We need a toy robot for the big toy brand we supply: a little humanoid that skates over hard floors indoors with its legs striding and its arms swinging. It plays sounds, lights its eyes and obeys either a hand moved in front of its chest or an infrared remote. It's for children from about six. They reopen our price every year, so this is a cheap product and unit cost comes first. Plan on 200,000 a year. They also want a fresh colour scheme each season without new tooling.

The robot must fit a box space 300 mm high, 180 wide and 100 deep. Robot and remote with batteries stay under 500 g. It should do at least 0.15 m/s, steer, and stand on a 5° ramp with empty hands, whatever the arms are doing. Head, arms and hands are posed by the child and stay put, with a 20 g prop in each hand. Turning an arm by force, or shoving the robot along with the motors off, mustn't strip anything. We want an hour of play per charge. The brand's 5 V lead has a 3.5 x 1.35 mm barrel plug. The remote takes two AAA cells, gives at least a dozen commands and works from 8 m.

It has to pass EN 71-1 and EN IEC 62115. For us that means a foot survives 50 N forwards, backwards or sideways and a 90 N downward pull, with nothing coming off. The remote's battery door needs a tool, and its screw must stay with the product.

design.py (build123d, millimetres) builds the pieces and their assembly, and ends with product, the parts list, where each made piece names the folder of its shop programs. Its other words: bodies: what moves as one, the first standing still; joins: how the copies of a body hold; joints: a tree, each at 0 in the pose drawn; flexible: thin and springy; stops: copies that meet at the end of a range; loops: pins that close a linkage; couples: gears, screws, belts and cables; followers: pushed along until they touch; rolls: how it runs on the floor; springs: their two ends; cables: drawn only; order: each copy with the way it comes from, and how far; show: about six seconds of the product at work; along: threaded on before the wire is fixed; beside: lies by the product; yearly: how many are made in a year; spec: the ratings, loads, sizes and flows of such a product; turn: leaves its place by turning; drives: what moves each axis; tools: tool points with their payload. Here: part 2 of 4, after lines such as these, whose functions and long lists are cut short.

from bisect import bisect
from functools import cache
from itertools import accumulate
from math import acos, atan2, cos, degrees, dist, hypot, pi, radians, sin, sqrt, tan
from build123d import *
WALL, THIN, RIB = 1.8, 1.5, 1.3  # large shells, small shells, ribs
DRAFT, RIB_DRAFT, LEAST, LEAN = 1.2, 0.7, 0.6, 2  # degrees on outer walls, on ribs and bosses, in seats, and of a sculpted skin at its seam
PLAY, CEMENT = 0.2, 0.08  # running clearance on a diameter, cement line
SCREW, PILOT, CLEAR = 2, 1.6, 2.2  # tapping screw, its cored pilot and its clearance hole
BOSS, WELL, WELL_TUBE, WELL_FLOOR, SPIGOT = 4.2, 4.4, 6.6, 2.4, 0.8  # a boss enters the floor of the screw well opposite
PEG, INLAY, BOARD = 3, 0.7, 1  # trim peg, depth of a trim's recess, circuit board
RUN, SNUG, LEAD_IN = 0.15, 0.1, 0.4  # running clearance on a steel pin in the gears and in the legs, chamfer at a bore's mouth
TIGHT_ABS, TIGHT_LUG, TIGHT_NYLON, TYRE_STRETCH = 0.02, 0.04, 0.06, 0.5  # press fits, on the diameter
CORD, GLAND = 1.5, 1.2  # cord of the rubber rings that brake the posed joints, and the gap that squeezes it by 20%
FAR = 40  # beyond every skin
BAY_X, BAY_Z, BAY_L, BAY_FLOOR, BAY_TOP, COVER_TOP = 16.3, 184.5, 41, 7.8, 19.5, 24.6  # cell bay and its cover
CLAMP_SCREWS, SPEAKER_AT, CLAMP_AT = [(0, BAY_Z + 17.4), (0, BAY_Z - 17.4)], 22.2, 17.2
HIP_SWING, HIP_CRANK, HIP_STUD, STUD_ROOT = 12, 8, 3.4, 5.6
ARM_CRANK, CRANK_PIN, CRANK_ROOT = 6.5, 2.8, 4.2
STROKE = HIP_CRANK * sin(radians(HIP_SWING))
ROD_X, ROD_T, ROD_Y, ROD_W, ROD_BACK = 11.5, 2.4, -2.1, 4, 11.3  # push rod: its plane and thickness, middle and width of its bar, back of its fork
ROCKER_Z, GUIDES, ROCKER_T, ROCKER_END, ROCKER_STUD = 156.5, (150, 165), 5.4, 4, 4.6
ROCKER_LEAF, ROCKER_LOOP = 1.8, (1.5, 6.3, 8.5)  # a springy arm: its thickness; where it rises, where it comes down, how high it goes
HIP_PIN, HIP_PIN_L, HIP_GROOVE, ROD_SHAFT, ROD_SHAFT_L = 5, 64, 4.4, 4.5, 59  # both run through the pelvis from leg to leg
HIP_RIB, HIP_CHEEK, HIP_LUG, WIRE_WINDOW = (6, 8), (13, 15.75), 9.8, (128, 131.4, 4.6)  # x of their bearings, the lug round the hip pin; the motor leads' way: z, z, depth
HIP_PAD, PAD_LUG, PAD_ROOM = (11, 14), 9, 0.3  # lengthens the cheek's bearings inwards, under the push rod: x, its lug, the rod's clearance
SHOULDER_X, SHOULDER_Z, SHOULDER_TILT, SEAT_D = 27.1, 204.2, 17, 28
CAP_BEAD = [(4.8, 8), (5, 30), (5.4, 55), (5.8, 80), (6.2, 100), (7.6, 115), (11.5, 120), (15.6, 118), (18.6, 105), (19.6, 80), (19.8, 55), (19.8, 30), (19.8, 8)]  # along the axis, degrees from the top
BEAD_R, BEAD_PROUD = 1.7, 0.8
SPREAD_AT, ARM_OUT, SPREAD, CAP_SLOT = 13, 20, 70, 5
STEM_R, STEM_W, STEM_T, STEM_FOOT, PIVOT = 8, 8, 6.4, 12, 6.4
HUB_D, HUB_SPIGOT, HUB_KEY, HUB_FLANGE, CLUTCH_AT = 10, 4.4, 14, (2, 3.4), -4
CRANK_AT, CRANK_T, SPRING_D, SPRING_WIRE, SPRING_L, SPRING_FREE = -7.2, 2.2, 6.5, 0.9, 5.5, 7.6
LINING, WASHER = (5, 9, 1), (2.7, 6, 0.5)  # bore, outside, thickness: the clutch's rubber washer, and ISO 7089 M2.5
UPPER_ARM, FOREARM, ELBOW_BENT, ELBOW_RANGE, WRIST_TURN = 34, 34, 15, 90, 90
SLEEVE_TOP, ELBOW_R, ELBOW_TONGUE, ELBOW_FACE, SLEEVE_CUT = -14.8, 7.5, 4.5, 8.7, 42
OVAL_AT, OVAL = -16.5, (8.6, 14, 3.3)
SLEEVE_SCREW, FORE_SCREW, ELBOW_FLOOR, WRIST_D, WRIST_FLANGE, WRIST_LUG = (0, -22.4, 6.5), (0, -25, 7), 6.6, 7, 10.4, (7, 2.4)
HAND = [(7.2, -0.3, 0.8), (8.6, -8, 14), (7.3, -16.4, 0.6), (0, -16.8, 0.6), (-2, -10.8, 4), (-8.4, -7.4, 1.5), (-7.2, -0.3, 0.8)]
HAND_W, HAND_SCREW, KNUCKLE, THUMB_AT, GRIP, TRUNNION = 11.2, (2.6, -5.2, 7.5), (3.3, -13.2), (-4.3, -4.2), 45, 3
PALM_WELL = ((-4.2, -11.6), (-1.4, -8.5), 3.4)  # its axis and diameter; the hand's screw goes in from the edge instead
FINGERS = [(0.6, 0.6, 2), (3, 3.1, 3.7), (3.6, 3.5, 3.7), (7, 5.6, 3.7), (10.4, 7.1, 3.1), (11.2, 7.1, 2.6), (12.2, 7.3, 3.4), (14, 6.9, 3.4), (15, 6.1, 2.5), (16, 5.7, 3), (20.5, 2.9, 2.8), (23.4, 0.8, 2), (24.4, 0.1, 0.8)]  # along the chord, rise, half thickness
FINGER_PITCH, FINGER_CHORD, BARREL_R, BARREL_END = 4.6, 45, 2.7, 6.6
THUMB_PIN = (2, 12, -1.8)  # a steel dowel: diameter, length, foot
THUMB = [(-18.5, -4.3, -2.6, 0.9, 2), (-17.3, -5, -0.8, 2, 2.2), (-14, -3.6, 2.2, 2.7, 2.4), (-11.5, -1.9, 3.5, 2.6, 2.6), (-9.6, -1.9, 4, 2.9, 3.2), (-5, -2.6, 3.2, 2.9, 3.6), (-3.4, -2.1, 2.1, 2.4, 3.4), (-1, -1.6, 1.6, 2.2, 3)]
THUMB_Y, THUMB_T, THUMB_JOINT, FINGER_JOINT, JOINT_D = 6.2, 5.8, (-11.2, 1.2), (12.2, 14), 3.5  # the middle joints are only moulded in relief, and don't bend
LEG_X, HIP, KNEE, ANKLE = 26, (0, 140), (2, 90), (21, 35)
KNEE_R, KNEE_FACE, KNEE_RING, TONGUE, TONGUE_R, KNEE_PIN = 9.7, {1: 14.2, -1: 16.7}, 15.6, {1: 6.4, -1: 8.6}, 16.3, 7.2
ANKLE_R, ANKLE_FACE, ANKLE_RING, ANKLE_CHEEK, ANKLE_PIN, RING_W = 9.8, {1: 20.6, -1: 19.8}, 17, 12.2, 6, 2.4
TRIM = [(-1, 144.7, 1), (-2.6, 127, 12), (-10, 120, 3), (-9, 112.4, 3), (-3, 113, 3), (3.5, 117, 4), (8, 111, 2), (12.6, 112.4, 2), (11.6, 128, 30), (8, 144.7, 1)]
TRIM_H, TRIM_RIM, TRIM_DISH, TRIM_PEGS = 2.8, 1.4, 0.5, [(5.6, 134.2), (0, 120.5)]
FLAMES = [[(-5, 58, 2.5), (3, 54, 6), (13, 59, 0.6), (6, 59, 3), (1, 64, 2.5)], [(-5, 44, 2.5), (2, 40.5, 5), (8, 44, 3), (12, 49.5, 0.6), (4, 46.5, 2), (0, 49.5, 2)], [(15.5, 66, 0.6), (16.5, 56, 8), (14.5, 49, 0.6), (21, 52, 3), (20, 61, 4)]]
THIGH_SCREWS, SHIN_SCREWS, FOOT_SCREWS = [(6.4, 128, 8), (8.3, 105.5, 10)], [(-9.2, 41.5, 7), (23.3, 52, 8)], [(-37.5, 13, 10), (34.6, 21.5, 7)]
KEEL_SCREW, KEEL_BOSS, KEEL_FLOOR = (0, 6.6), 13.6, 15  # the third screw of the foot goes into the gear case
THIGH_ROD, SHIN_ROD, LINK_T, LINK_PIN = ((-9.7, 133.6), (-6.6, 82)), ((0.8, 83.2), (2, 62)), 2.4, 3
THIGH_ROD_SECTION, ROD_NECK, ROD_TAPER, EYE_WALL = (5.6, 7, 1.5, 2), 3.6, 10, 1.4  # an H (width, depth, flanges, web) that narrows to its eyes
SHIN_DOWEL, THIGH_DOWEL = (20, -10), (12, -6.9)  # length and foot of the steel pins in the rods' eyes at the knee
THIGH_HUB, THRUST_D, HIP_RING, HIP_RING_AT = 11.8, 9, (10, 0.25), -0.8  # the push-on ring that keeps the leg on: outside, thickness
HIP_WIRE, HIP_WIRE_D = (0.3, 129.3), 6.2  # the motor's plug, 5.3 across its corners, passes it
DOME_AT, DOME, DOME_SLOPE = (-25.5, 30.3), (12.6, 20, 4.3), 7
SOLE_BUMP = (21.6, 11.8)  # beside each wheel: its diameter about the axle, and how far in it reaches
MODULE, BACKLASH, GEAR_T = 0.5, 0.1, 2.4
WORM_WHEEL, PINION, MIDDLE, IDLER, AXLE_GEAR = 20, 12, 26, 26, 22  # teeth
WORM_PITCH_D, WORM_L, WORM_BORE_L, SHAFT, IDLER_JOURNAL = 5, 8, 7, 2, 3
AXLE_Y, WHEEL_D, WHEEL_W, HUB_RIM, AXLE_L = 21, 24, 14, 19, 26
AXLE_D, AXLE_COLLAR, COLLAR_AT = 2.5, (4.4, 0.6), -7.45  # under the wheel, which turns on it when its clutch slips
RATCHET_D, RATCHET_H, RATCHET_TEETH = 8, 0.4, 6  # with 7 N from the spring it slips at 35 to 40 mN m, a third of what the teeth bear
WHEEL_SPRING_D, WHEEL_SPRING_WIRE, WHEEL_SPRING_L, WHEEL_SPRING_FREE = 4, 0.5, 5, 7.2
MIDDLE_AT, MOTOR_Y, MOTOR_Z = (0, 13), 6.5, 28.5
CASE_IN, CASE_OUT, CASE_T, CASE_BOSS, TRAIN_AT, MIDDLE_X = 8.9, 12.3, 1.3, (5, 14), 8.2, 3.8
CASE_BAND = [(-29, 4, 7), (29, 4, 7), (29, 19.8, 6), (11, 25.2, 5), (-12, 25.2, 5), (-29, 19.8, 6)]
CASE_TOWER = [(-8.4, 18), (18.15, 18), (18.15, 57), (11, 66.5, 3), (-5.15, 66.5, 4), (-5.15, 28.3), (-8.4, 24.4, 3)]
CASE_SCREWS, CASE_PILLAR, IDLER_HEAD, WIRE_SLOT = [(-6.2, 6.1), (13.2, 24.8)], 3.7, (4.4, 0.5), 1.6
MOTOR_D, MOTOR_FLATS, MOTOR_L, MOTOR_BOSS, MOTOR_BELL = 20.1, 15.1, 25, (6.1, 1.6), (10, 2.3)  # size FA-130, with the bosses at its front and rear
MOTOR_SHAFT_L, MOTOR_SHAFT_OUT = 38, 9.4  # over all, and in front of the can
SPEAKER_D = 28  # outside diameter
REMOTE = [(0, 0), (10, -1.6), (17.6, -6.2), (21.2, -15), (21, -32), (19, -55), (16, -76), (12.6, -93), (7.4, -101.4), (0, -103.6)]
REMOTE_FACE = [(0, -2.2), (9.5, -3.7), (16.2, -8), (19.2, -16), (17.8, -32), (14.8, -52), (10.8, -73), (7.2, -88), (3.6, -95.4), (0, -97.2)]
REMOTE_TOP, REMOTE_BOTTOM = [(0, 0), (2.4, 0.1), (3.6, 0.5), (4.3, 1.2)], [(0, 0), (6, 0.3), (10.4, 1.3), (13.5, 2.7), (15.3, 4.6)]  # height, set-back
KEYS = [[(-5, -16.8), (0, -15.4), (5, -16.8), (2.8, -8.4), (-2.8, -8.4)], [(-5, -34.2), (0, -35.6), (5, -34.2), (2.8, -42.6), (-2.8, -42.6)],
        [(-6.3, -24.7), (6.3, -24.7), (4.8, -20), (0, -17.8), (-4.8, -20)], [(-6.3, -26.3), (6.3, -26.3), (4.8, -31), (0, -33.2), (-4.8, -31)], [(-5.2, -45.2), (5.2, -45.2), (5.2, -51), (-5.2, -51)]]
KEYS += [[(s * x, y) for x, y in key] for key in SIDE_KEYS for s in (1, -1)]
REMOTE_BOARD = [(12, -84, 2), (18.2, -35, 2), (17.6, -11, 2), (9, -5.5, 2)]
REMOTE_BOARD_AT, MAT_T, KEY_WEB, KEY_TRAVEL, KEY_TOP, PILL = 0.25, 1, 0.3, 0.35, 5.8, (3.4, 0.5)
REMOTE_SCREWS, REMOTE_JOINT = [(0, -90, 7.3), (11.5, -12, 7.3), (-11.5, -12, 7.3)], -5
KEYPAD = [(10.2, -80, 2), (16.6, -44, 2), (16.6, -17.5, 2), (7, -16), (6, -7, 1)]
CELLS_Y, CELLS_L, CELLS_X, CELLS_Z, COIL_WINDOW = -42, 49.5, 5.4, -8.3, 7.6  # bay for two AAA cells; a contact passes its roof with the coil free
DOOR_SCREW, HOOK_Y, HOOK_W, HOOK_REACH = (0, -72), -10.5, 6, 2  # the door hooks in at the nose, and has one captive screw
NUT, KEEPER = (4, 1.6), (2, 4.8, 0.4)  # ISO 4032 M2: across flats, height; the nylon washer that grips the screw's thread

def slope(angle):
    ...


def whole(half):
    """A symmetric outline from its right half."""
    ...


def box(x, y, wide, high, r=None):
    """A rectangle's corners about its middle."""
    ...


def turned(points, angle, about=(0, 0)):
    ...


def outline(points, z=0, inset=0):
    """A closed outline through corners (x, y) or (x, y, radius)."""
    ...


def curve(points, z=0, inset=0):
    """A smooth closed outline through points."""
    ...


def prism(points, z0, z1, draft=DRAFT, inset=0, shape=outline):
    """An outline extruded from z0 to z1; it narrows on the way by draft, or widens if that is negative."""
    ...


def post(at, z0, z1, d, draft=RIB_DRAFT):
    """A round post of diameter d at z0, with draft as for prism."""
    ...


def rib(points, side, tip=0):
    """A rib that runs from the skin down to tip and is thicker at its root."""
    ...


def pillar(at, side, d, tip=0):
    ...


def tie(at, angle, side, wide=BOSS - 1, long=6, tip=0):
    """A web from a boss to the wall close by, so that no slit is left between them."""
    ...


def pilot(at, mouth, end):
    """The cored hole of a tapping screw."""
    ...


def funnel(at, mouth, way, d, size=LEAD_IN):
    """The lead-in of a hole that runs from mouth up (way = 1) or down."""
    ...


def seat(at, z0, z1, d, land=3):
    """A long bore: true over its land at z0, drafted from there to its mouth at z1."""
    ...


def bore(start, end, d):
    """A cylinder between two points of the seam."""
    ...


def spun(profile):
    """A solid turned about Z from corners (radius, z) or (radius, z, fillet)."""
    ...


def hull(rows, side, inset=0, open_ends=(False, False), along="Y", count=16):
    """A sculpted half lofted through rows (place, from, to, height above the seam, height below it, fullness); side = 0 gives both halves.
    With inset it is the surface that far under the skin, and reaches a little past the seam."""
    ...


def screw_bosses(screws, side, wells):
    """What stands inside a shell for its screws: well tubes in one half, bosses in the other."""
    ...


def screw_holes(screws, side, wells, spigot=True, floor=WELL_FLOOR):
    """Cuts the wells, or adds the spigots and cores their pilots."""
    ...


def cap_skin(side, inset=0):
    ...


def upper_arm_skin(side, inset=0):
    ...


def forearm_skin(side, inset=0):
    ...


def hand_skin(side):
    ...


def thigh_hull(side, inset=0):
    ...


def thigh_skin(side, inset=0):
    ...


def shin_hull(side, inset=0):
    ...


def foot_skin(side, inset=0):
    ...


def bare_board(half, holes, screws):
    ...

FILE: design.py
def make_speaker_clamp():
    """A ring that presses the speaker's rim"""
    with BuildPart() as clamp:
        with BuildSketch():
            Circle(SPEAKER_D / 2 + 0.4)
            SlotCenterToCenter(CLAMP_SCREWS[0][1] - CLAMP_SCREWS[1][1], 5, rotation=90)
            with Locations(*[(x, z - BAY_Z) for x, z in CLAMP_SCREWS]):
                Circle(CLEAR / 2, mode=Mode.SUBTRACT)
        extrude(amount=RIB)
        add(post((0, 0), RIB, SPEAKER_AT - 1.1 - CLAMP_AT, SPEAKER_D - 0.2))
        add(post((0, 0), 0, 5, SPEAKER_D - 2.8), mode=Mode.SUBTRACT)
    return clamp.part


# ======== Linkage in the trunk
CRANK_Z = SHOULDER_Z - (SHOULDER_X - ROD_X) * slope(SHOULDER_TILT)


def make_push_rod():
    """An eye for the thigh's stud, and forks for the rocker and the arm crank."""
    front, back, hip_z = ROD_Y - ROD_W / 2, ROD_Y + ROD_W / 2, HIP[1]
    lug, stud, end = GUIDES[1] - RIB / 2 - STROKE - 0.3, (HIP_STUD + PLAY) / 2, (ROCKER_END + PLAY) / 2
    fork = (CRANK_PIN / cos(radians(SHOULDER_TILT)) + ROD_T * slope(SHOULDER_TILT) + PLAY) / 2
    leg = PAD_LUG / 2 + PAD_ROOM  # it passes behind and above the pad of the hip's bearing
    sole = hip_z + leg + STROKE + PAD_ROOM
    with BuildPart() as rod:
        with BuildSketch():
            add(Face(outline([(leg, hip_z - 4.2, 1.5), (ROD_BACK, hip_z - 4.2, 1.5), (ROD_BACK, ROCKER_Z - end - 0.3, 1.5), (ROCKER_T, ROCKER_Z - end + 0.1), (ROCKER_T, lug), (back, lug),
                              (back, CRANK_Z - 20, 6), (-4.4, CRANK_Z - 7, 3), (-4.4, CRANK_Z + 4.2, 0.5), (-11, CRANK_Z + 4.2, 1.5), (-11, CRANK_Z - 5, 4), (front, CRANK_Z - 23, 6), (front, sole, 0.5), (leg, sole, 1.5)])))
            for y0, y1, z, half in ((HIP_CRANK - stud - 0.2, HIP_CRANK + stud + 0.05, hip_z, stud), (0.3, ROD_BACK, ROCKER_Z, end), (-ARM_CRANK - CRANK_PIN / 2 - PLAY, -3, CRANK_Z, fork)):
                with Locations(((y0 + y1) / 2, z)):
                    Rectangle(y1 - y0, 2 * half, mode=Mode.SUBTRACT)
        extrude(amount=ROD_T / 2, both=True)
    return rod.part


def make_hip_rocker():
    """Its looped arms give 8 N/mm, so both legs can be pushed the same way as far as their own stops."""
    (up, down, high), half = ROCKER_LOOP, ROCKER_LEAF / 2
    bend = (down - up) / 2 - 0.05
    arm = [(up - half, 2), (up + half, 2), (up + half, high - half, bend - half), (down - half, high - half, bend - half), (down - half, -half, 0.8 + ROCKER_LEAF), (ROD_X, -half),
           (ROD_X, half), (down + half, half, 0.8), (down + half, high + half, bend + half), (up - half, high + half, bend + half)]
    with BuildPart() as rocker:
        add(post((0, 0), 0, ROCKER_T, ROCKER_STUD + PLAY + 2 * ROCKER_LEAF, LEAST))
        for s in (1, -1):
            add([prism([(s * x, *rest) for x, *rest in arm], 0, ROCKER_T, LEAST), post((s * ROD_X, 0), 0, ROCKER_T, ROCKER_END, LEAST)])
        add([post((0, 0), ROCKER_T, 0, ROCKER_STUD + PLAY, LEAST), funnel((0, 0), ROCKER_T, -1, ROCKER_STUD + PLAY)] + [post((s * ROD_X, 0), ROCKER_T, 1.5, 1.4) for s in (1, -1)], mode=Mode.SUBTRACT)
    return rocker.part


def make_arm_crank():
    with BuildPart() as crank:
        with BuildSketch(Plane.XY.offset(CRANK_AT)):
            Circle(HUB_D / 2 + 1)
            with Locations((-ARM_CRANK / 2, 0)):
                SlotCenterToCenter(ARM_CRANK, CRANK_PIN + 2.4)
        extrude(amount=-CRANK_T)
        add([post((0, 0), CRANK_AT, CLUTCH_AT, HUB_D, LEAST), post((-ARM_CRANK, 0), CRANK_AT - CRANK_T, -13.4, CRANK_ROOT, LEAST), post((-ARM_CRANK, 0), -13.4, -18.4, CRANK_PIN + 0.06, LEAST)])
        add(post((0, 0), CLUTCH_AT, HUB_END, HUB_SPIGOT + PLAY, LEAST), mode=Mode.SUBTRACT)
    return crank.part


HUB_END = CRANK_AT - CRANK_T - SPRING_L


def make_shoulder_hub():
    """Keyed in the cap; its shoulder presses the slip clutch's rubber washer."""
    shoulder = CLUTCH_AT + LINING[2]
    with BuildPart() as hub:
        with BuildSketch(Plane.XY.offset(HUB_FLANGE[0])):
            RectangleRounded(HUB_KEY, HUB_KEY, 1)
        extrude(amount=HUB_FLANGE[1] - HUB_FLANGE[0])
        add([post((0, 0), HUB_FLANGE[0], shoulder, HUB_D, LEAST), post((0, 0), shoulder, HUB_END, HUB_SPIGOT, LEAST)])
        add([post((0, 0), HUB_FLANGE[1], shoulder + 2, HUB_D - 3.6), pilot((0, 0), HUB_END, shoulder - 1)], mode=Mode.SUBTRACT)
    return hub.part


def coil(d, wire, length):
    """The tube that a fitted coil spring fills"""
    with BuildPart() as spring:
        with BuildSketch():
            Circle(d / 2)
            Circle(d / 2 - wire, mode=Mode.SUBTRACT)
        extrude(amount=length)
    return spring.part


def make_clutch_spring():
    return coil(SPRING_D, SPRING_WIRE, SPRING_L)


# ======== Arm
def fan(half, reach, angle):
    """The room that a bar hanging down from the origin sweeps as it turns by angle."""
    s = 1 if angle > 0 else -1
    return [(-s * half, 0), (-s * half, -reach), *turned([(0, -1.5 * reach)], angle / 2), *turned([(s * half, -reach), (s * half, 0)], angle)]


def dome(wide, long, high):
    """Half an egg on the XY plane."""
    return hull([(long / 2 * sin(t), -wide / 2 * cos(t), wide / 2 * cos(t), high * cos(t), high * cos(t), 2) for t in (radians(a) for a in range(-75, 76, 15))], 1, count=11)


def cap_bead(side):
    """The raised U that frames the shoulder's shield."""
    spots = []
    for x, angle in CAP_BEAD:
        ray = Axis((x, 0, 0), (0, cos(radians(angle)), side * sin(radians(angle))))
        spot, normal = max(cap_skin(side).find_intersection_points(ray), key=lambda hit: abs(hit[0].Z))
        spots.append(spot - normal * (BEAD_R - BEAD_PROUD))
    path = Edge.make_spline([spots[0] + (0, 0.3, -3 * side), *spots, spots[-1] + (0, 0.3, -3 * side)])
    return Solid.sweep(Face(Wire.make_circle(BEAD_R, Plane(path @ 0, z_dir=path % 0))), Wire([path])) & prism(box(0, 0, 60, 60), 0, side * FAR, 0)


@cache
def cap_half(side):
    pivot, (u0, u1), cheek = (SPREAD_AT, 0), HUB_FLANGE, STEM_T / 2 + PLAY * (side < 0)
    with BuildPart() as room:
        add(cap_skin(side, THIN))
        add([rib(box(2, 0, 5.6, HUB_KEY + 3), side) - prism(box((u0 + u1) / 2, 0, u1 - u0 + 0.3, HUB_KEY + 0.25), -side, side * 15, LEAST), pillar(pivot, side, PIVOT + (2.4 if side > 0 else 3.2), cheek)], mode=Mode.SUBTRACT)
    with BuildPart() as shell:
        add(cap_skin(side))
        add(cap_bead(side))
        add(room.part, mode=Mode.SUBTRACT)
        add([prism(turned(fan(STEM_W / 2 + 0.1, 20, SPREAD), ARM_OUT - SHOULDER_TILT, pivot), -side * 0.3, side * CAP_SLOT) - post(pivot, -9, 9, 2 * STEM_R, 0), bore((-1, 0), (u0, 0), HUB_D + 0.05)], mode=Mode.SUBTRACT)
        add(post(pivot, side * cheek, 0, PIVOT, LEAST))
        screw_holes([(*pivot, 14)], side, -1, spigot=False)
    return shell.part


def make_shoulder_stem():
    """The drum in the cap, and a T foot that the upper arm closes round; cored from behind."""
    top, sole = SLEEVE_TOP - THIN - 0.15, SLEEVE_TOP - THIN - 1.75
    with BuildPart() as stem:
        add([post((0, 0), -STEM_T / 2, STEM_T / 2, 2 * STEM_R, RIB_DRAFT), prism(whole([(STEM_FOOT / 2, sole), (STEM_FOOT / 2, top), (STEM_W / 2, top), (STEM_W / 2, 0)]), -STEM_T / 2, STEM_T / 2, LEAST)])
        core = post((0, 0), -STEM_T / 2, STEM_T / 2 - THIN, 2 * (STEM_R - THIN)) + prism(box(0, (top - 2) / 2, STEM_W - 2 * THIN, -top - 2), -STEM_T / 2, STEM_T / 2 - THIN, RIB_DRAFT)
        add(core - post((0, 0), GLAND - PLAY - STEM_T / 2, STEM_T / 2, PIVOT + 3.4, -RIB_DRAFT), mode=Mode.SUBTRACT)
        add(post((0, 0), -STEM_T / 2, STEM_T / 2, PIVOT + PLAY + 0.1, LEAST), mode=Mode.SUBTRACT)
    return stem.part


@cache
def upper_arm_half(side):
    with BuildPart() as room:
        add(upper_arm_skin(side, THIN))
        add(screw_bosses([SLEEVE_SCREW], side, -1) + [rib(box(0, SLEEVE_TOP - THIN - 2.5, 10, 1.2), side), tie(SLEEVE_SCREW, 90, side, long=3.5),
                                                      tie(SLEEVE_SCREW, 270, side, long=3.2, tip=ELBOW_TONGUE - THIN - 0.1)], mode=Mode.SUBTRACT)
    with BuildPart() as shell:
        add(upper_arm_skin(side))
        add(room.part, mode=Mode.SUBTRACT)
        screw_holes([SLEEVE_SCREW], side, -1)
        add([prism(box(0, SLEEVE_TOP - 0.5, STEM_T + 0.1, 4), side * (STEM_W / 2 + 0.05), -side, -RIB_DRAFT), post((0, -UPPER_ARM), -FAR, FAR, PIVOT + PLAY, 0)], mode=Mode.SUBTRACT)
    return shell.part


@cache
def forearm_half(side):
    cheek, half = ELBOW_TONGUE + PLAY * (side < 0), WRIST_LUG[1]
    with BuildPart() as room:
        add(forearm_skin(side, THIN))
        add(screw_bosses([FORE_SCREW], side, -1) + [post((0, 0), -side, side * FAR, 2 * ELBOW_R + 2.8, -DRAFT)], mode=Mode.SUBTRACT)
        if side > 0:
            add(rib(box(0, OVAL_AT, OVAL[0] + 1.6, OVAL[1] + 1.6, 4), side, ELBOW_FACE - 1.4) + tie(FORE_SCREW, 90, side, tip=ELBOW_FACE - 1.4), mode=Mode.SUBTRACT)
        else:  # wrist stops
            add([rib(box(s * (WRIST_FLANGE / 2 + 4.4), -FOREARM + 2.8, 8, 4.6), side, half + 0.05) for s in (1, -1)], mode=Mode.SUBTRACT)
    with BuildPart() as shell:
        add(forearm_skin(side))
        add(room.part, mode=Mode.SUBTRACT)
        add(post((0, 0), side * (ELBOW_FACE - 0.8), side * FAR, 2 * ELBOW_R + 1.4, -20), mode=Mode.SUBTRACT)
        add(post((0, 0), side * cheek, side * ELBOW_FACE, 2 * ELBOW_R, DRAFT))
        add(post((0, 0), side * cheek, -side, 2 * ELBOW_R + 0.2, -RIB_DRAFT), mode=Mode.SUBTRACT)
        add(post((0, 0), side * cheek, 0, PIVOT + 0.05, LEAST))
        if side < 0:  # groove for the rubber ring
            add(post((0, 0), -cheek, -ELBOW_TONGUE - GLAND, PIVOT + 4.2, LEAST) - post((0, 0), 0, -FAR, PIVOT + 0.4, -LEAST), mode=Mode.SUBTRACT)
        screw_holes([FORE_SCREW], side, -1)
        screw_holes([(0, 0, 7)], side, -1, spigot=False, floor=ELBOW_FLOOR)
        add(bore((0, -FOREARM - 1), (0, -FOREARM + 2.5), WRIST_D + PLAY), mode=Mode.SUBTRACT)
        add(post((0, 0), side * (ELBOW_FACE - 0.5), side * FAR, 9, -20) - post((0, 0), side * (ELBOW_FACE - 0.5), side * (ELBOW_FACE + 1), 6.4, 20), mode=Mode.SUBTRACT)
        if side > 0:
            add(post((0, OVAL_AT), 0, FAR, PEG + 2 * CEMENT, 0), mode=Mode.SUBTRACT)
            add(Pos(0, OVAL_AT, ELBOW_FACE) * Solid.extrude(Face(Wire([Edge.make_ellipse(OVAL[0] / 2 + 0.15, OVAL[1] / 2 + 0.15)])), (0, 0, 3)), mode=Mode.SUBTRACT)
    return shell.part


def pegged_dome(size):
    with BuildPart() as trim:
        add(dome(*size))
        add(post((0, 0), 0, -2.4, PEG, 0))
    return trim.part


def make_forearm_oval():
    return pegged_dome(OVAL)


@cache
def hand_half(side):
    inner, pad, (reach, half) = HAND_W - THIN, BARREL_END + GLAND * (side > 0), WRIST_LUG
    flange, (pin, pin_l, pin_foot) = THIN + GLAND + 0.05, THUMB_PIN
    with BuildPart() as room:
        add(prism(HAND, -side * 0.3, side * inner, DRAFT, THIN))
        add(screw_bosses([HAND_SCREW], side, -1) + [rib(box(HAND_SCREW[0] + 2.2, HAND_SCREW[1] + 1.6, 7, 6.6), side), rib(box(THUMB_AT[0] - 1, THUMB_AT[1] + 1, 4.6, 4.6), side)] * (side < 0), mode=Mode.SUBTRACT)
    with BuildPart() as shell:
        add(hand_skin(side))
        wrist = [bore((0, -1), (0, 3), WRIST_D), bore((0, -1), (0, 0), WRIST_D + 3), bore((0, flange), (0, flange + 2), WRIST_FLANGE), prism(box(reach / 2, flange + 1, reach, 2), -half, half, 0)]
        add([w & prism(box(0, 0, 30, 30), 0, side * FAR, 0) for w in wrist])
        add(room.part, mode=Mode.SUBTRACT)
        add([prism(turned(fan(BARREL_R + 0.2, 9, -GRIP), 0, KNUCKLE), -side * 0.3, side * (inner - 0.1), RIB_DRAFT), post(KNUCKLE, -side * 0.3, side * (inner - 0.1), 2 * BARREL_R + 1.1)], mode=Mode.SUBTRACT)
        add(post(KNUCKLE, side * inner, side * pad, 2 * BARREL_R - 0.1, LEAST))
        add(post(KNUCKLE, side * (HAND_W - 0.95), 0, TRUNNION + RUN, -LEAST), mode=Mode.SUBTRACT)
        if side > 0:
            add(prism(turned([(0, 2.2), (-9, 2.2), *turned([(-12, 0)], GRIP / 2), *turned([(-9, -2.7), (2.7, -2.7)], GRIP), (2.8, 2.2)], 0, THUMB_AT), -0.3, inner - 0.1, 0.5), mode=Mode.SUBTRACT)
            add(post(THUMB_AT, -0.3, THUMB_Y - THUMB_T / 2, pin + 2 * CORD + 0.3, 0.5), mode=Mode.SUBTRACT)
            add(post(THUMB_AT, inner, THUMB_Y + THUMB_T / 2, 4, 0))
        else:
            add(post(THUMB_AT, -inner, THUMB_Y - THUMB_T / 2 - GLAND, 4.6, LEAST))
        add([post(THUMB_AT, pin_foot - 0.05, pin_foot + pin_l + 0.05, pin + 0.1, 0), bore(*PALM_WELL)], mode=Mode.SUBTRACT)
        screw_holes([HAND_SCREW], side, -1)
    return shell.part


def make_finger_block():
    """Four fingers side by side; X runs from the hinge to their tips, Z out of their backs."""
    wires = []
    for x, rise, half in FINGERS:
        arcs = []
        for s in (1, -1):
            edge = BARREL_END - 0.1 if x <= TRUNNION else 2 * FINGER_PITCH + (0.4 if x in FINGER_JOINT else -0.1)
            webs = [(x, s * k * (edge / 2 if abs(k) == 2 else FINGER_PITCH - 0.05), rise + s * half * 0.55 * (abs(k) < 2)) for k in range(-2, 3)]
            for k, (a, b) in enumerate(zip(webs, webs[1:])):
                lean = s * FINGER_PITCH
                poles = [a, (x, a[1] + lean * (0.15 if k else 0.02), rise + s * half * (1.15 if k else 1.22)), (x, b[1] - lean * (0.15 if k < 3 else 0.02), rise + s * half * (1.15 if k < 3 else 1.22)), b]
                arcs.append(Edge.make_bezier(*poles))
        wires.append(Wire(arcs))
    with BuildPart() as fingers:
        add(Solid.make_loft(wires, True))
        add(Plane.XZ * prism([(0, -1.1), (2.2, -1.1), (2.85, 0.2), FINGERS[1][:2], (0, 2)], -BARREL_END, BARREL_END, 0))  # root
        add([bore((0, -BARREL_END), (0, BARREL_END), 2 * BARREL_R - 0.1), bore((0, 1.1 - HAND_W), (0, HAND_W - 1.1), TRUNNION)])
    return fingers.part


def make_thumb():
    with BuildPart() as thumb:
        add([hull([(*r[:4], *r[3:]) for r in THUMB], side, along="X", count=18) for side in (1, -1)])
        add([post((0, 0), 0, s * THUMB_T / 2, 4.3, LEAST) for s in (1, -1)] + [post(THUMB_JOINT, 0, s * (THUMB_T / 2 + 0.1), JOINT_D, 5) for s in (1, -1)])
        Hole((THUMB_PIN[0] + PLAY) / 2)
    return thumb.part

# ======== Leg
def dowel_hole(at, side, mouth, dowel):
    """The steel pin of a rod's eye is pressed to the floor of the inner half, and slides into the outer one."""
    length, foot = dowel
    d, floor = (LINK_PIN + 0.04, foot + length + 0.2) if side > 0 else (LINK_PIN - TIGHT_ABS, foot)
    add([seat(at, floor, 0, d, length / 4), funnel(at, side * mouth, side, d, 0.3)], mode=Mode.SUBTRACT)


def ring_seat(at, side, face, d, r):
    """The face of a joint's boss: a bevelled rim, and a groove for the ring on the outer side or a narrower one on the inner."""
    with BuildPart() as recess:
        add(post(at, side * (face - 0.9), side * (face + 1), 2 * r + 2, 0) - post(at, side * (face - 0.9), side * (face + 1.1), 2 * r, 40))
        add(post(at, side * (face - INLAY), side * (face + 1), d + 0.1 if side > 0 else d - 2 * RING_W, 0))
        add(post(at, side * (face - INLAY - 1), side * (face + 2), d - 2 * RING_W - (0.1 if side > 0 else 3), 0), mode=Mode.SUBTRACT)
    return recess.part


def joint_boss(at, side, foot, face, r, ring):
    return post(at, side * foot, side * face, 2 * r, DRAFT) - ring_seat(at, side, face, ring, r - 0.3)


def make_ring(d):
    with BuildPart() as ring:
        with BuildSketch():
            Circle(d / 2)
            Circle(d / 2 - RING_W, mode=Mode.SUBTRACT)
        extrude(amount=INLAY + 0.4)
        chamfer(ring.faces().sort_by(Axis.Z)[-1].edges(), 0.25)
    return ring.part


def make_knee_ring():
    return make_ring(KNEE_RING)


def make_ankle_ring():
    return make_ring(ANKLE_RING)


ROD_HEADING, EYE_FACE = degrees(atan2(THIGH_ROD[0][1] - HIP[1], THIGH_ROD[0][0] - HIP[0])), THIGH_ROD_SECTION[1] / 2 + 0.1


def stop_slot(grow=0):
    """The rod shaft runs in this slot of the thigh, and its ends are the hip's stops."""
    reach, swing, half = dist(HIP, THIGH_ROD[0]), radians(HIP_SWING), ROD_SHAFT / 2 + grow
    return turned(box(reach * cos(swing), 0, 2 * half + 0.7, 2 * (reach * sin(swing) + half), half + 0.25), ROD_HEADING, HIP)


@cache
def thigh_half(side):
    stud, root_end, (y, z) = (HIP[0] + HIP_CRANK, HIP[1]), ROD_X + ROD_T / 2 + 0.3 - LEG_X, KNEE
    thrust, (ring, ring_t), reach = HIP_CHEEK[1] + 0.1 - LEG_X, HIP_RING, dist(HIP, THIGH_ROD[0])
    spigot, hub_end = HIP_RING_AT + ring_t + 0.15, HIP_RING_AT + 1.8
    with BuildPart() as room:
        add(thigh_skin(side, WALL))
        ribs = screw_bosses(THIGH_SCREWS, side, 1) + [pillar(SHIN_ROD[0], side, LINK_PIN + 2.2, LINK_T / 2 + 0.1)]
        if side > 0:  # the hip's outer bearing, and a rib that backs the rod's eye as the leg is pushed on
            ribs += [pillar(HIP, side, ring + 0.1), rib(turned(box(reach, 0, RIB, 12), ROD_HEADING, HIP), side, EYE_FACE)]
        else:  # the hip's inner bearing, a rib that keeps the eye in line with the slot, and the slot's collar
            ribs += [pillar(HIP, side, THIGH_HUB), tie(HIP, ROD_HEADING, side, RIB, reach - ROD_SHAFT / 2 - EYE_WALL - 0.4), rib(stop_slot(THIN), side, EYE_FACE), tie(THIGH_SCREWS[0], 82, side, RIB, 19, 3)]
        add(ribs, mode=Mode.SUBTRACT)
    with BuildPart() as shell:
        add(thigh_skin(side))
        if side < 0:  # thrust face, and the stud that works the push rod
            add([post(HIP, thrust, -8, THRUST_D, -RIB_DRAFT), post(stud, root_end, -6, STUD_ROOT, -LEAST), post(stud, root_end, root_end - ROD_T - 0.2, HIP_STUD, LEAST),
                 post(stud, root_end - ROD_T - 0.2, root_end - ROD_T - 0.8, HIP_STUD - 0.1, 45)])
        add([room.part, post(turned([(reach, 0)], ROD_HEADING - HIP_SWING, HIP)[0], side * EYE_FACE, -side, ROD_SHAFT + 2 * EYE_WALL + 0.4, -DRAFT)], mode=Mode.SUBTRACT)  # room for the rod's eye at the rear stop
        screw_holes(THIGH_SCREWS, side, 1)
        dowel_hole(SHIN_ROD[0], side, LINK_T / 2 + 0.1, THIGH_DOWEL)
        if side < 0:  # the push-on ring lies in the hub, under the outer half's spigot
            add(post(HIP, 0, hub_end, THIGH_HUB, RIB_DRAFT))
            add([post(HIP, HIP_RING_AT, hub_end, ring + 0.1, -RIB_DRAFT), seat(HIP, thrust, 0, HIP_PIN + SNUG, 2.5), funnel(HIP, thrust, 1, HIP_PIN + SNUG),
                 prism(stop_slot(), thrust, 0, -LEAST), post(HIP_WIRE, -15, 0, HIP_WIRE_D, -LEAST)], mode=Mode.SUBTRACT)
        else:
            add(post(HIP, 0, spigot, ring + 0.1, 30))
            add([seat(HIP, HIP_PIN_L / 2 + 0.3 - LEG_X, -1, HIP_PIN + SNUG, 2.5), funnel(HIP, spigot, 1, HIP_PIN + SNUG)] + [post(at, 0, FAR, PEG + 2 * CEMENT, 0) for at in TRIM_PEGS], mode=Mode.SUBTRACT)
        add([post(KNEE, -FAR, FAR, KNEE_PIN + RUN, 0), prism([(y - 13.3, z - 12), (y - 13.3, z - 2.8, 2.5), (y - 9.3, z - 2.8, 2.5), (y - 0.6, z - 12)], -side, side * 12, -LEAST)], mode=Mode.SUBTRACT)
    return shell.part


@cache
def make_left_thigh_trim():
    with BuildPart() as trim:
        add(thigh_hull(1, -TRIM_H) & prism(TRIM, 3, 17, 2))
        add([thigh_hull(1, -CEMENT), prism(TRIM, 17, 3, 2, TRIM_RIM) - thigh_hull(1, TRIM_DISH - TRIM_H)], mode=Mode.SUBTRACT)
        add([post(at, 0, 17, PEG, 0) & thigh_hull(1, -1) - thigh_hull(1, 2.4) for at in TRIM_PEGS])
    return trim.part


@cache
def shin_half(side):
    cheek, face = TONGUE[side] + 0.2, KNEE_FACE[side]
    with BuildPart() as room:
        add(shin_hull(side, WALL))
        add(screw_bosses(SHIN_SCREWS, side, -1) + [pillar(THIGH_ROD[1], side, LINK_PIN + 2.2, EYE_FACE), tie(THIGH_ROD[1], 270, side, THIN, 11, EYE_FACE + 0.4), *[tie(THIGH_ROD[1], angle, side, LINK_PIN + 1.9, 3.2, cheek + 0.4) for angle in (43, 90)],
                                                   pillar(ANKLE, side, 2 * ANKLE_R + 3.6, ANKLE_CHEEK - 2), pillar(KNEE, side, 2 * KNEE_R + 0.1, cheek), tie(SHIN_SCREWS[1], 0, side, (BOSS if side > 0 else WELL_TUBE) - 0.8)], mode=Mode.SUBTRACT)
    with BuildPart() as shell:
        add(shin_hull(side))
        if side > 0:  # flames on the calf
            add([prism(flame, 10, 18, -LEAST) - shin_hull(side, 0.4) for flame in FLAMES], mode=Mode.SUBTRACT)
        add(room.part, mode=Mode.SUBTRACT)
        add([prism(box(KNEE[0] - 2.4, KNEE[1], 29.4, 10.6), side * cheek, -side, -RIB_DRAFT), post(KNEE, side * cheek, side * FAR, 2 * KNEE_R - 2.4, 0)], mode=Mode.SUBTRACT)
        add(joint_boss(KNEE, side, cheek, face, KNEE_R, KNEE_RING))
        add(post(KNEE, side * cheek, side * (face - 2.3), 2 * (KNEE_R - WALL)), mode=Mode.SUBTRACT)
        add([post(KNEE, 0, side * (face - 2), KNEE_PIN - 0.15, -LEAST), prism(box(*KNEE, RIB, 2 * KNEE_R - 2), side * (cheek + 0.2), side * (face - 2), -RIB_DRAFT)])  # the pin, and its web
        screw_holes(SHIN_SCREWS, side, -1)
        screw_holes([(*KNEE, 12)], side, -1, spigot=False)
        dowel_hole(THIGH_ROD[1], side, EYE_FACE, SHIN_DOWEL)
        add([post(ANKLE, side * (ANKLE_CHEEK - 0.25), side * FAR, 2 * ANKLE_R + 0.7, -DRAFT), post(ANKLE, -FAR, FAR, ANKLE_PIN + RUN, 0)], mode=Mode.SUBTRACT)
    return shell.part


AXLES = [(s * AXLE_Y, WHEEL_D / 2) for s in (-1, 1)]


@cache
def foot_half(side):
    face, back = ANKLE_FACE[side], ANKLE[0] + ANKLE_R + 0.3
    mouth = [(-12.9, 0), (-12.5, -ANKLE_CHEEK, 6), (back - 0.2, -ANKLE_CHEEK), (back + 0.1, 0), (back - 0.2, ANKLE_CHEEK), (-12.5, ANKLE_CHEEK, 6)]
    with BuildPart() as room:
        add(foot_skin(side, WALL))
        add(screw_bosses(FOOT_SCREWS, side, -1) + [pillar(at, side, CASE_BOSS[0] + 3, CASE_OUT + 0.3) - post(at, 0, side * FAR, CASE_BOSS[0] - 0.4) for at in AXLES]
            + [pillar(ANKLE, side, 2 * ANKLE_R - 0.9, ANKLE_CHEEK + 0.1)] + [tie(FOOT_SCREWS[0], 160, side, WELL_TUBE - 0.6), pillar(KEEL_SCREW, side, WELL_TUBE, KEEL_BOSS)] * (side < 0), mode=Mode.SUBTRACT)
    with BuildPart() as shell:
        add(foot_skin(side))
        add(joint_boss(ANKLE, side, 6, face, ANKLE_R, ANKLE_RING))
        if side < 0:
            add([post(at, -WHEEL_W / 2, -SOLE_BUMP[1], SOLE_BUMP[0], 3) for at in AXLES])
        add(room.part, mode=Mode.SUBTRACT)
        add([Plane.XZ * prism(mouth, -24.5, -50, 0), post(ANKLE, side * 5, side * (face - 2.3), 2 * (ANKLE_R - WALL))], mode=Mode.SUBTRACT)
        add(post(ANKLE, side * (ANKLE_CHEEK - 2.2), side * (face - 2), ANKLE_PIN - 0.05, -LEAST))
        screw_holes(FOOT_SCREWS, side, -1)
        if side < 0:
            add([post(KEEL_SCREW, -KEEL_FLOOR, -FAR, WELL, -RIB_DRAFT), post(KEEL_SCREW, 0, -FAR, CLEAR, 0)], mode=Mode.SUBTRACT)
        add([prism(box(y, 2, 19.6, 6), -side, side * (WHEEL_W / 2 + 0.6)) for y, _ in AXLES] + [post(at, 0, side * (CASE_BOSS[1] + 0.05), CASE_BOSS[0] + PLAY, 0) for at in AXLES]
            + [post(ANKLE, 0, side * (face - 2.3), 2.8), bore(*turned([(0, -4), (0, 2)], DOME_SLOPE, DOME_AT), PEG + 2 * CEMENT)], mode=Mode.SUBTRACT)
    return shell.part


def make_instep_dome():
    return pegged_dome(DOME)


def bore_eyes(pins, holes, deep):
    for at, d in zip(pins, holes):
        add([post(at, -deep, deep, d + SNUG, 0), funnel(at, deep / 2, -1, d + SNUG, 0.3), funnel(at, -deep / 2, 1, d + SNUG, 0.3)], mode=Mode.SUBTRACT)


def rod_bar(pins, wide, neck, short=0):
    """The outline of a link from pin to pin, or ending short of them."""
    (x0, y0), (x1, y1), end = *pins, dist(*pins) / 2
    half = [(end - ROD_TAPER, -wide / 2), (end - short, -neck / 2), (end - short, neck / 2), (end - ROD_TAPER, wide / 2)] if neck < wide else [(end, -wide / 2), (end, wide / 2)]
    return turned(whole(half), degrees(atan2(y1 - y0, x1 - x0)), ((x0 + x1) / 2, (y0 + y1) / 2))


def make_thigh_rod():
    (wide, deep, flange, web), holes = THIGH_ROD_SECTION, (ROD_SHAFT, LINK_PIN)
    with BuildPart() as rod:
        for s in (1, -1):
            add([prism(rod_bar(THIGH_ROD, wide, ROD_NECK), 0, s * deep / 2, LEAST)] + [post(at, 0, s * deep / 2, d + 2 * EYE_WALL, LEAST) for at, d in zip(THIGH_ROD, holes)])
            add(prism(rod_bar(THIGH_ROD, wide - 2 * flange, RIB, 4.2), s * web / 2, s * deep, -DRAFT), mode=Mode.SUBTRACT)
        bore_eyes(THIGH_ROD, holes, deep)
    return rod.part


def make_shin_rod():
    """Keeps the sole flat"""
    holes = (LINK_PIN, BOSS)
    with BuildPart() as rod:
        add([prism(rod_bar(SHIN_ROD, ROD_NECK, ROD_NECK), -LINK_T / 2, LINK_T / 2, 0)] + [post(at, -LINK_T / 2, LINK_T / 2, d + 2 * RIB, 0) for at, d in zip(SHIN_ROD, holes)])
        bore_eyes(SHIN_ROD, holes, LINK_T)
    return rod.part


def stepped(*steps, tip=0.25):
    """The profile of a pin from its lengths (diameter, from, to), with both ends chamfered."""
    (r0, z0), *between, (r1, z1) = [(d / 2, z) for d, *ends in steps for z in ends]
    return [(0, z0), (r0 - tip, z0), (r0, z0 + tip), *between, (r1, z1 - tip), (r1 - tip, z1), (0, z1)]


HIP_PIN_PROFILE, ROD_SHAFT_PROFILE = (stepped((d, -length / 2, length / 2), tip=0.6) for d, length in ((HIP_PIN, HIP_PIN_L), (ROD_SHAFT, ROD_SHAFT_L)))
HIP_PIN_GROOVES = [sorted(s * (LEG_X + HIP_RING_AT + z) for z in (-0.7, HIP_RING[1] + 0.05)) for s in (1, -1)]


def make_hip_pin():
    """The legs' push-on rings drop into its grooves"""
    with BuildPart() as pin:
        add(spun(HIP_PIN_PROFILE))
        add([post((0, 0), *groove, HIP_PIN + 1, 0) - post((0, 0), *groove, HIP_GROOVE, 0) for groove in HIP_PIN_GROOVES], mode=Mode.SUBTRACT)
    return pin.part


def make_rod_shaft():
    """Carries the upper eyes of both thigh rods, and stops the hips"""
    with BuildPart() as shaft:
        add(spun(ROD_SHAFT_PROFILE))
    return shaft.part


# ======== Foot drive
def centres(a, b):
    return MODULE * (a + b) / 2


def meeting(a, to_a, b, to_b):
    """The upper point that lies to_a from a and to_b from b."""
    span, heading = dist(a, b), degrees(atan2(b[1] - a[1], b[0] - a[0]))
    along = (span ** 2 + to_a ** 2 - to_b ** 2) / (2 * span)
    return max((turned([(along, s * sqrt(to_a ** 2 - along ** 2))], heading, a)[0] for s in (1, -1)), key=lambda p: p[1])


def meshed(at, teeth, phase, other_at, other_teeth):
    """The angle at which the other gear's teeth fall into this one's gaps."""
    line = degrees(atan2(other_at[1] - at[1], other_at[0] - at[0]))
    return line + 180 - (180 - (line - phase) * teeth) / other_teeth


WORM_Y = MOTOR_Y - WORM_PITCH_D / 2 - MODULE * WORM_WHEEL / 2
WORM_WHEEL_AT = (WORM_Y, MIDDLE_AT[1] + sqrt(centres(PINION, MIDDLE) ** 2 - (WORM_Y - MIDDLE_AT[0]) ** 2))
GEAR_PIN_L, GEAR_PINS = 16, [(WORM_WHEEL_AT, -5), (MIDDLE_AT, -2)]  # each is pressed to the floor of its hole in the case before the gears go on
IDLERS = [meeting(MIDDLE_AT, centres(PINION, IDLER), at, centres(IDLER, AXLE_GEAR)) for at in AXLES]
WORM_WHEEL_TURN = meshed(MIDDLE_AT, MIDDLE, 0, WORM_WHEEL_AT, PINION)
IDLER_TURNS = [meshed(MIDDLE_AT, PINION, 0, at, IDLER) for at in IDLERS]
AXLE_TURNS = [meshed(at, IDLER, turn, axle, AXLE_GEAR) for at, turn, axle in zip(IDLERS, IDLER_TURNS, AXLES)]
WORM_AT, WORM_LEAD = MOTOR_SHAFT_OUT - WORM_BORE_L, pi * MODULE
WORM_TURN = 180 + 360 * (WORM_AT - MOTOR_Z + WORM_WHEEL_AT[1]) / WORM_LEAD + WORM_WHEEL * WORM_WHEEL_TURN


def toothed(teeth, z0, z1):
    """An involute spur gear, 20 degrees, with a tooth on +X."""
    pitch = MODULE * teeth / 2
    base, root, tip = pitch * cos(radians(20)), pitch - 1.25 * MODULE, pitch + MODULE
    unroll = lambda r: tan(acos(min(base / r, 1))) - acos(min(base / r, 1))
    half = lambda r: (pi * MODULE / 2 - BACKLASH / 2) / (2 * pitch) + unroll(pitch) - unroll(r)
    edges = []
    for k in range(teeth):
        spot = lambda r, s, k=k: (r * cos(2 * pi * k / teeth + s * half(r)), r * sin(2 * pi * k / teeth + s * half(r)), z0)
        start = max(base, root + 0.1)
        edges += [Edge.make_line(spot(root, -1), spot(start, -1)), Edge.make_three_point_arc(spot(start, -1), spot((start + tip) / 2, -1), spot(tip, -1)), Edge.make_line(spot(tip, -1), spot(tip, 1)),
                  Edge.make_three_point_arc(spot(tip, 1), spot((start + tip) / 2, 1), spot(start, 1)), Edge.make_line(spot(start, 1), spot(root, 1)), Edge.make_line(spot(root, 1), spot(root, -1, k + 1))]
    return Solid.extrude(Face(Wire(edges)), (0, 0, z1 - z0))


def gear(wheels, hole):
    """Toothed wheels (teeth, from, to) on one bore."""
    with BuildPart() as blank:
        add([toothed(*wheel) for wheel in wheels])
        add([post((0, 0), -CASE_OUT, CASE_OUT, hole, 0), funnel((0, 0), wheels[0][1], 1, hole, 0.3), funnel((0, 0), wheels[-1][2], -1, hole, 0.3)], mode=Mode.SUBTRACT)
    return blank.part


def make_worm_wheel():
    return gear([(WORM_WHEEL, -GEAR_T / 2, GEAR_T / 2), (PINION, GEAR_T / 2, MIDDLE_X + GEAR_T + 0.3)], SHAFT + RUN)


def make_middle_gear():
    return gear([(MIDDLE, MIDDLE_X, MIDDLE_X + GEAR_T), (PINION, MIDDLE_X + GEAR_T, TRAIN_AT + GEAR_T + 0.2)], SHAFT + RUN)


def make_idler():
    return gear([(IDLER, TRAIN_AT, TRAIN_AT + GEAR_T)], IDLER_JOURNAL + RUN)


def ratchet(inner, outer):
    """Radial ridges with flanks of 45 degrees: they stand on the axle gear, and sink into the wheel's hub."""
    half, root = WHEEL_W / 2, 0.1 + RATCHET_H + 0.1
    ridge = Plane.YZ * prism([(-root, half + 0.1), (-0.1, half - RATCHET_H), (0.1, half - RATCHET_H), (root, half + 0.1)], inner, outer, 0)
    return [Rot(0, 0, 360 * k / RATCHET_TEETH) * ridge for k in range(RATCHET_TEETH)]


def make_axle_gear():
    with BuildPart() as wheel:
        add([toothed(AXLE_GEAR, TRAIN_AT, TRAIN_AT + GEAR_T), post((0, 0), WHEEL_W / 2, TRAIN_AT, RATCHET_D, 0), post((0, 0), TRAIN_AT, TRAIN_AT + GEAR_T + 0.25, 5, 0)] + ratchet(2.1, RATCHET_D / 2 - 0.2))
        add([post((0, 0), 0, CASE_OUT, SHAFT - TIGHT_NYLON, 0), funnel((0, 0), WHEEL_W / 2, 1, SHAFT - TIGHT_NYLON, 0.12)], mode=Mode.SUBTRACT)
    return wheel.part


def worm_bore(past=0):
    """Blind, so that the shaft's end stops the press."""
    return post((0, 0), -past, WORM_BORE_L, SHAFT - TIGHT_NYLON, 0) + post((0, 0), -past - 0.05, 0, SHAFT - TIGHT_NYLON + 0.4, 0) + funnel((0, 0), 0.05, 1, SHAFT - TIGHT_NYLON, 0.15)


def make_worm():
    root, tip, mid = WORM_PITCH_D / 2 - 1.25 * MODULE, WORM_PITCH_D / 2 + MODULE, WORM_PITCH_D / 2
    gap = lambda r: WORM_LEAD / 4 + BACKLASH / 4 + (r - mid) * slope(20)
    groove = Face(Wire.make_polygon([(root, 0, -gap(root)), (tip + 0.1, 0, -gap(tip + 0.1)), (tip + 0.1, 0, gap(tip + 0.1)), (root, 0, gap(root))]))
    turn = Solid.sweep(groove, Wire([Edge.make_helix(WORM_LEAD, WORM_LEAD, mid)]), is_frenet=True)
    with BuildPart() as worm:
        add(Rot(0, 0, 70) * post((0, 0), 0, WORM_L, 2 * tip, 0))
        for k in range(-1, 6):
            add(Pos(0, 0, k * WORM_LEAD) * turn, mode=Mode.SUBTRACT)
        add(worm_bore(), mode=Mode.SUBTRACT)
    return worm.part


WHEEL_SPRING_AT = COLLAR_AT + AXLE_COLLAR[1]


def make_wheel_hub():
    """Loose on the axle; the spring presses its grooves onto the axle gear's ridges."""
    r, half, seat_at = HUB_RIM / 2, WHEEL_W / 2, WHEEL_SPRING_AT + WHEEL_SPRING_L
    taper = half * slope(RIB_DRAFT)
    with BuildPart() as hub:
        add(spun([(0, seat_at), (2.7, seat_at), (2.75, -0.8), (r - THIN - taper, -0.8), (r - THIN, -half), (r, -half), (r - 2 * taper, half), (r - THIN - taper, half), (r - THIN - 2 * taper, 0.8),
                  (RATCHET_D / 2 + taper, 0.8), (RATCHET_D / 2, half), (0, half)]))
        Hole((AXLE_D + RUN) / 2)
        add(ratchet(1.9, RATCHET_D / 2 + 0.5) + [funnel((0, 0), seat_at, 1, AXLE_D + RUN, 0.15)], mode=Mode.SUBTRACT)
    return hub.part


def make_wheel_spring():
    return coil(WHEEL_SPRING_D, WHEEL_SPRING_WIRE, WHEEL_SPRING_L)


def make_tyre():
    with BuildPart() as tyre:
        r, inner, half = WHEEL_D / 2, (HUB_RIM - TYRE_STRETCH) / 2, WHEEL_W / 2  # crowned tread; the bore tapers with the hub
        taper = half * slope(RIB_DRAFT)
        add(spun([(inner, -half), (r - taper, -half, 0.6), (r, 0), (r - taper, half, 0.6), (inner - 2 * taper, half)]))
    return tyre.part


AXLE_KNURL = (WHEEL_W / 2 + 0.4, TRAIN_AT + GEAR_T - 0.2)
AXLE_PROFILE = stepped((SHAFT, -AXLE_L / 2, COLLAR_AT), (AXLE_COLLAR[0], COLLAR_AT, WHEEL_SPRING_AT), (AXLE_D, WHEEL_SPRING_AT, WHEEL_W / 2), (SHAFT, WHEEL_W / 2, AXLE_L / 2))


def make_axle():
    """The collar seats the spring and the shoulder stops the gear; knurled under the gear, and drawn smooth"""
    with BuildPart() as axle:
        add(spun(AXLE_PROFILE))
    return axle.part


IDLER_PIN_KNURL = (-5.2, -GEAR_T - 0.6)
IDLER_PIN_PROFILE = stepped((SHAFT, -5.5, -GEAR_T - PLAY), (IDLER_JOURNAL, -GEAR_T - PLAY, 0), (IDLER_HEAD[0], 0, IDLER_HEAD[1]), tip=0.2)


def make_idler_pin():
    """Its shoulder sets the idler's end float; knurled where it enters the case, and drawn smooth"""
    with BuildPart() as pin:
        add(spun(IDLER_PIN_PROFILE))
    return pin.part


def case_skin(side, inset=0):
    past = -side * 0.3 * bool(inset)
    return prism(CASE_BAND, past, side * ((CASE_OUT if side > 0 else CASE_IN) - inset), RIB_DRAFT, inset) + prism(CASE_TOWER, past, side * (CASE_IN - inset), RIB_DRAFT, inset)


def case_half(side):
    """The motor stands in the tower, and the shin rod's eye turns in its top."""
    eye, deep = SHIN_ROD[1], (CASE_OUT if side > 0 else CASE_IN)
    with BuildPart() as room:
        add(case_skin(side, CASE_T))
        add([pillar(eye, side, WELL_TUBE - 0.6 * (side > 0), WIRE_SLOT), tie(eye, 90, side, WELL_TUBE - 1.6, tip=WIRE_SLOT), rib(box(MOTOR_Y + 3.8, MOTOR_Z - 0.75, 16, RIB), side), rib(box(MOTOR_Y, MOTOR_Z + MOTOR_L + 0.8, 24, RIB), side, MOTOR_BELL[0] / 2 + 0.2)], mode=Mode.SUBTRACT)
        if side > 0:
            add([pillar(WORM_WHEEL_AT, side, BOSS, MIDDLE_X + GEAR_T + 0.45)] + [pillar(at, side, CASE_PILLAR) for at in CASE_SCREWS] + [tie(CASE_SCREWS[1], 90, side, long=3)] + [pillar(at, side, BOSS + 0.4, TRAIN_AT + GEAR_T + 0.1) for at in IDLERS]
                + [pillar(KEEL_SCREW, side, BOSS, KEEL_FLOOR - 6)], mode=Mode.SUBTRACT)
    with BuildPart() as case:
        add(case_skin(side))
        add([post(at, side * CASE_BOSS[1], side * (deep - 1), CASE_BOSS[0], -LEAST) for at in AXLES] + [post(KEEL_SCREW, side * KEEL_BOSS, side * (deep - 1), BOSS, -LEAST)])  # either half may face inwards
        if side > 0:
            add([post(at, deep - 1, deep + 1.1, BOSS + 0.4, 0) for at in IDLERS] + [post(MIDDLE_AT, deep - 1, GEAR_PINS[1][1] + GEAR_PIN_L + 1, BOSS + 0.6)])
        add(room.part, mode=Mode.SUBTRACT)
        add([post(at, -side, side * (WHEEL_W / 2 + 0.5), WHEEL_D + 1.3) for at in AXLES] + [seat(at, side * WHEEL_W / 2, side * FAR, SHAFT + RUN, deep - WHEEL_W / 2 + 1.5) for at in AXLES]
            + [bore((MOTOR_Y, MOTOR_Z - 2), (MOTOR_Y, MOTOR_Z + 1), MOTOR_BOSS[0] + 0.1), prism(box(MOTOR_Y, eye[1] + 3, 25, 12), -side, side * WIRE_SLOT, 0)], mode=Mode.SUBTRACT)
        add([funnel(at, side * (deep - CASE_T), side, SHAFT + RUN) for at in AXLES] + [pilot(KEEL_SCREW, side * KEEL_BOSS, side * CASE_IN / 2)], mode=Mode.SUBTRACT)
        add(post(eye, side * WIRE_SLOT, side * (LINK_T / 2 + 0.1), BOSS + 1.4, 0))
        if side > 0:
            add([post(eye, LINK_T / 2 + 0.1, -LINK_T / 2 - 0.1, BOSS, 0)] + [post(at, 0, CASE_T - CASE_IN, CASE_PILLAR, LEAST) for at in CASE_SCREWS])
            add([pilot(eye, -LINK_T, CASE_IN - 1.1)] + [pilot(at, CASE_T - CASE_IN, 2) for at in CASE_SCREWS] + [post(at, 0, foot + GEAR_PIN_L, SHAFT - TIGHT_ABS, 0) for at, foot in GEAR_PINS]
                + [post(at, 0, FAR, SHAFT - TIGHT_ABS, 0) for at in IDLERS] + [funnel(at, TRAIN_AT + GEAR_T + 0.1, 1, SHAFT - TIGHT_ABS, 0.15) for at in IDLERS]
                + [funnel(at, mouth, 1, SHAFT - TIGHT_ABS, 0.2) for at, mouth in ((WORM_WHEEL_AT, MIDDLE_X + GEAR_T + 0.45), (MIDDLE_AT, deep - CASE_T))], mode=Mode.SUBTRACT)
        else:
            for (at, foot), tip in zip(GEAR_PINS, (-GEAR_T / 2 - 0.15, MIDDLE_X - 0.15)):  # bosses that find the standing pins
                add(post(at, tip, CASE_T - CASE_IN, BOSS, -RIB_DRAFT))
                add([post(at, tip, foot - 0.3, SHAFT + 0.05, 0), funnel(at, tip, -1, SHAFT + 0.05, 0.5)], mode=Mode.SUBTRACT)
            add([post(eye, -LINK_T / 2 - 0.1 - WALL, -FAR, WELL, -RIB_DRAFT), post(eye, -FAR, FAR, CLEAR, 0), prism(box(*CASE_SCREWS[0], CASE_PILLAR, 6), CASE_T - CASE_IN, 1, -RIB_DRAFT)] + [post(at, -FAR, FAR, CLEAR, 0) for at in CASE_SCREWS], mode=Mode.SUBTRACT)
    return case.part


def make_gear_case():
    return case_half(1)


def make_gear_case_lid():
    return case_half(-1)


# ======== Remote
def rim_of(half):
    return list(half) + [(-x, y) for x, y in half[-2:0:-1]]


def remote_skin(side, inset=0, roof=0):
    levels = REMOTE_TOP if side > 0 else REMOTE_BOTTOM
    shrink = (levels[-1][0] - roof) / levels[-1][0]
    return Solid.make_loft([curve(rim_of(REMOTE), side * (z * shrink or -0.3 * bool(inset)), back * (1 if side < 0 or not inset else 0.3) + inset) for z, back in levels], True)


def key_outline(key):
    return [(x, y, 1.1) for x, y in key]


def middle(points):
    return tuple(sum(p[i] for p in points) / len(points) for i in (0, 1))


REMOTE_ROOF, FACE_AT, DOOR_AT = REMOTE_BOARD_AT + BOARD + MAT_T, REMOTE_TOP[-1][0] - 0.9, RIB - REMOTE_BOTTOM[-1][0]
NOSE_LED_Y = -2.9
CONTACT_Y, BRIDGE_Y, NUT_AT = CELLS_Y + CELLS_L / 2, CELLS_Y - CELLS_L / 2, DOOR_AT + WALL + KEEPER[2] + 0.1 + RIB


def nose_seat():
    return [bore((0, NOSE_LED_Y), (0, 2), 3.1), bore((0, NOSE_LED_Y - 1), (0, NOSE_LED_Y + 1.05), 4)]


def make_remote_top():
    with BuildPart() as top:
        add(remote_skin(1))
        add([remote_skin(1, THIN, REMOTE_TOP[-1][0] - REMOTE_ROOF), prism(rim_of(REMOTE_FACE), FACE_AT, 6, 0, -0.1, curve)], mode=Mode.SUBTRACT)
        add([post(at, REMOTE_JOINT, REMOTE_ROOF, BOSS, -RIB_DRAFT) for at in REMOTE_SCREWS])
        with Locations((0, 0, REMOTE_JOINT)):
            screw_holes(REMOTE_SCREWS, 1, -1)
        add([prism(key_outline(key), 0, 6, 0, -0.2) for key in KEYS] + nose_seat(), mode=Mode.SUBTRACT)
    return top.part


def make_remote_face():
    with BuildPart() as face:
        add(prism(rim_of(REMOTE_FACE), 0, 1, 0, 0, curve))
        add([prism(key_outline(key), 0, 1, 0, -0.2) for key in KEYS], mode=Mode.SUBTRACT)
    return face.part


def make_keypad():
    """Each key stands on a thin web, and is moulded over its carbon pill."""
    with BuildPart() as keypad:
        add(prism(whole(KEYPAD), 0, MAT_T, 0))
        add([prism(key_outline(key), MAT_T, KEY_TOP - REMOTE_BOARD_AT - BOARD, 3) for key in KEYS])
        add([prism(key_outline(key), 0, MAT_T - KEY_WEB, 0, -0.55) for key in KEYS], mode=Mode.SUBTRACT)
        add([post(middle(key), KEY_TRAVEL + 0.15, MAT_T, PILL[0] + 1, 0) for key in KEYS])
        add([post(middle(key), 0, KEY_TRAVEL + PILL[1], PILL[0], 0) for key in KEYS], mode=Mode.SUBTRACT)
    return keypad.part


def make_remote_board():
    with BuildPart() as board:
        add(bare_board(REMOTE_BOARD, [], []))
        with Locations(*[at[:2] for at in REMOTE_SCREWS[1:]]):  # the top shell's bosses locate it
            Hole(BOSS / 2 + 0.2)
    return board.part


def door_outline():
    return whole([(4.4, DOOR_SCREW[1] - 4.2, 3), (4.4, BRIDGE_Y - 1.2, 1), (11.7, BRIDGE_Y - 1.2, 1.5), (11.7, CONTACT_Y + 1.2, 1.5), (4.4, CONTACT_Y + 1.2, 1), (4.4, HOOK_Y, 1)])
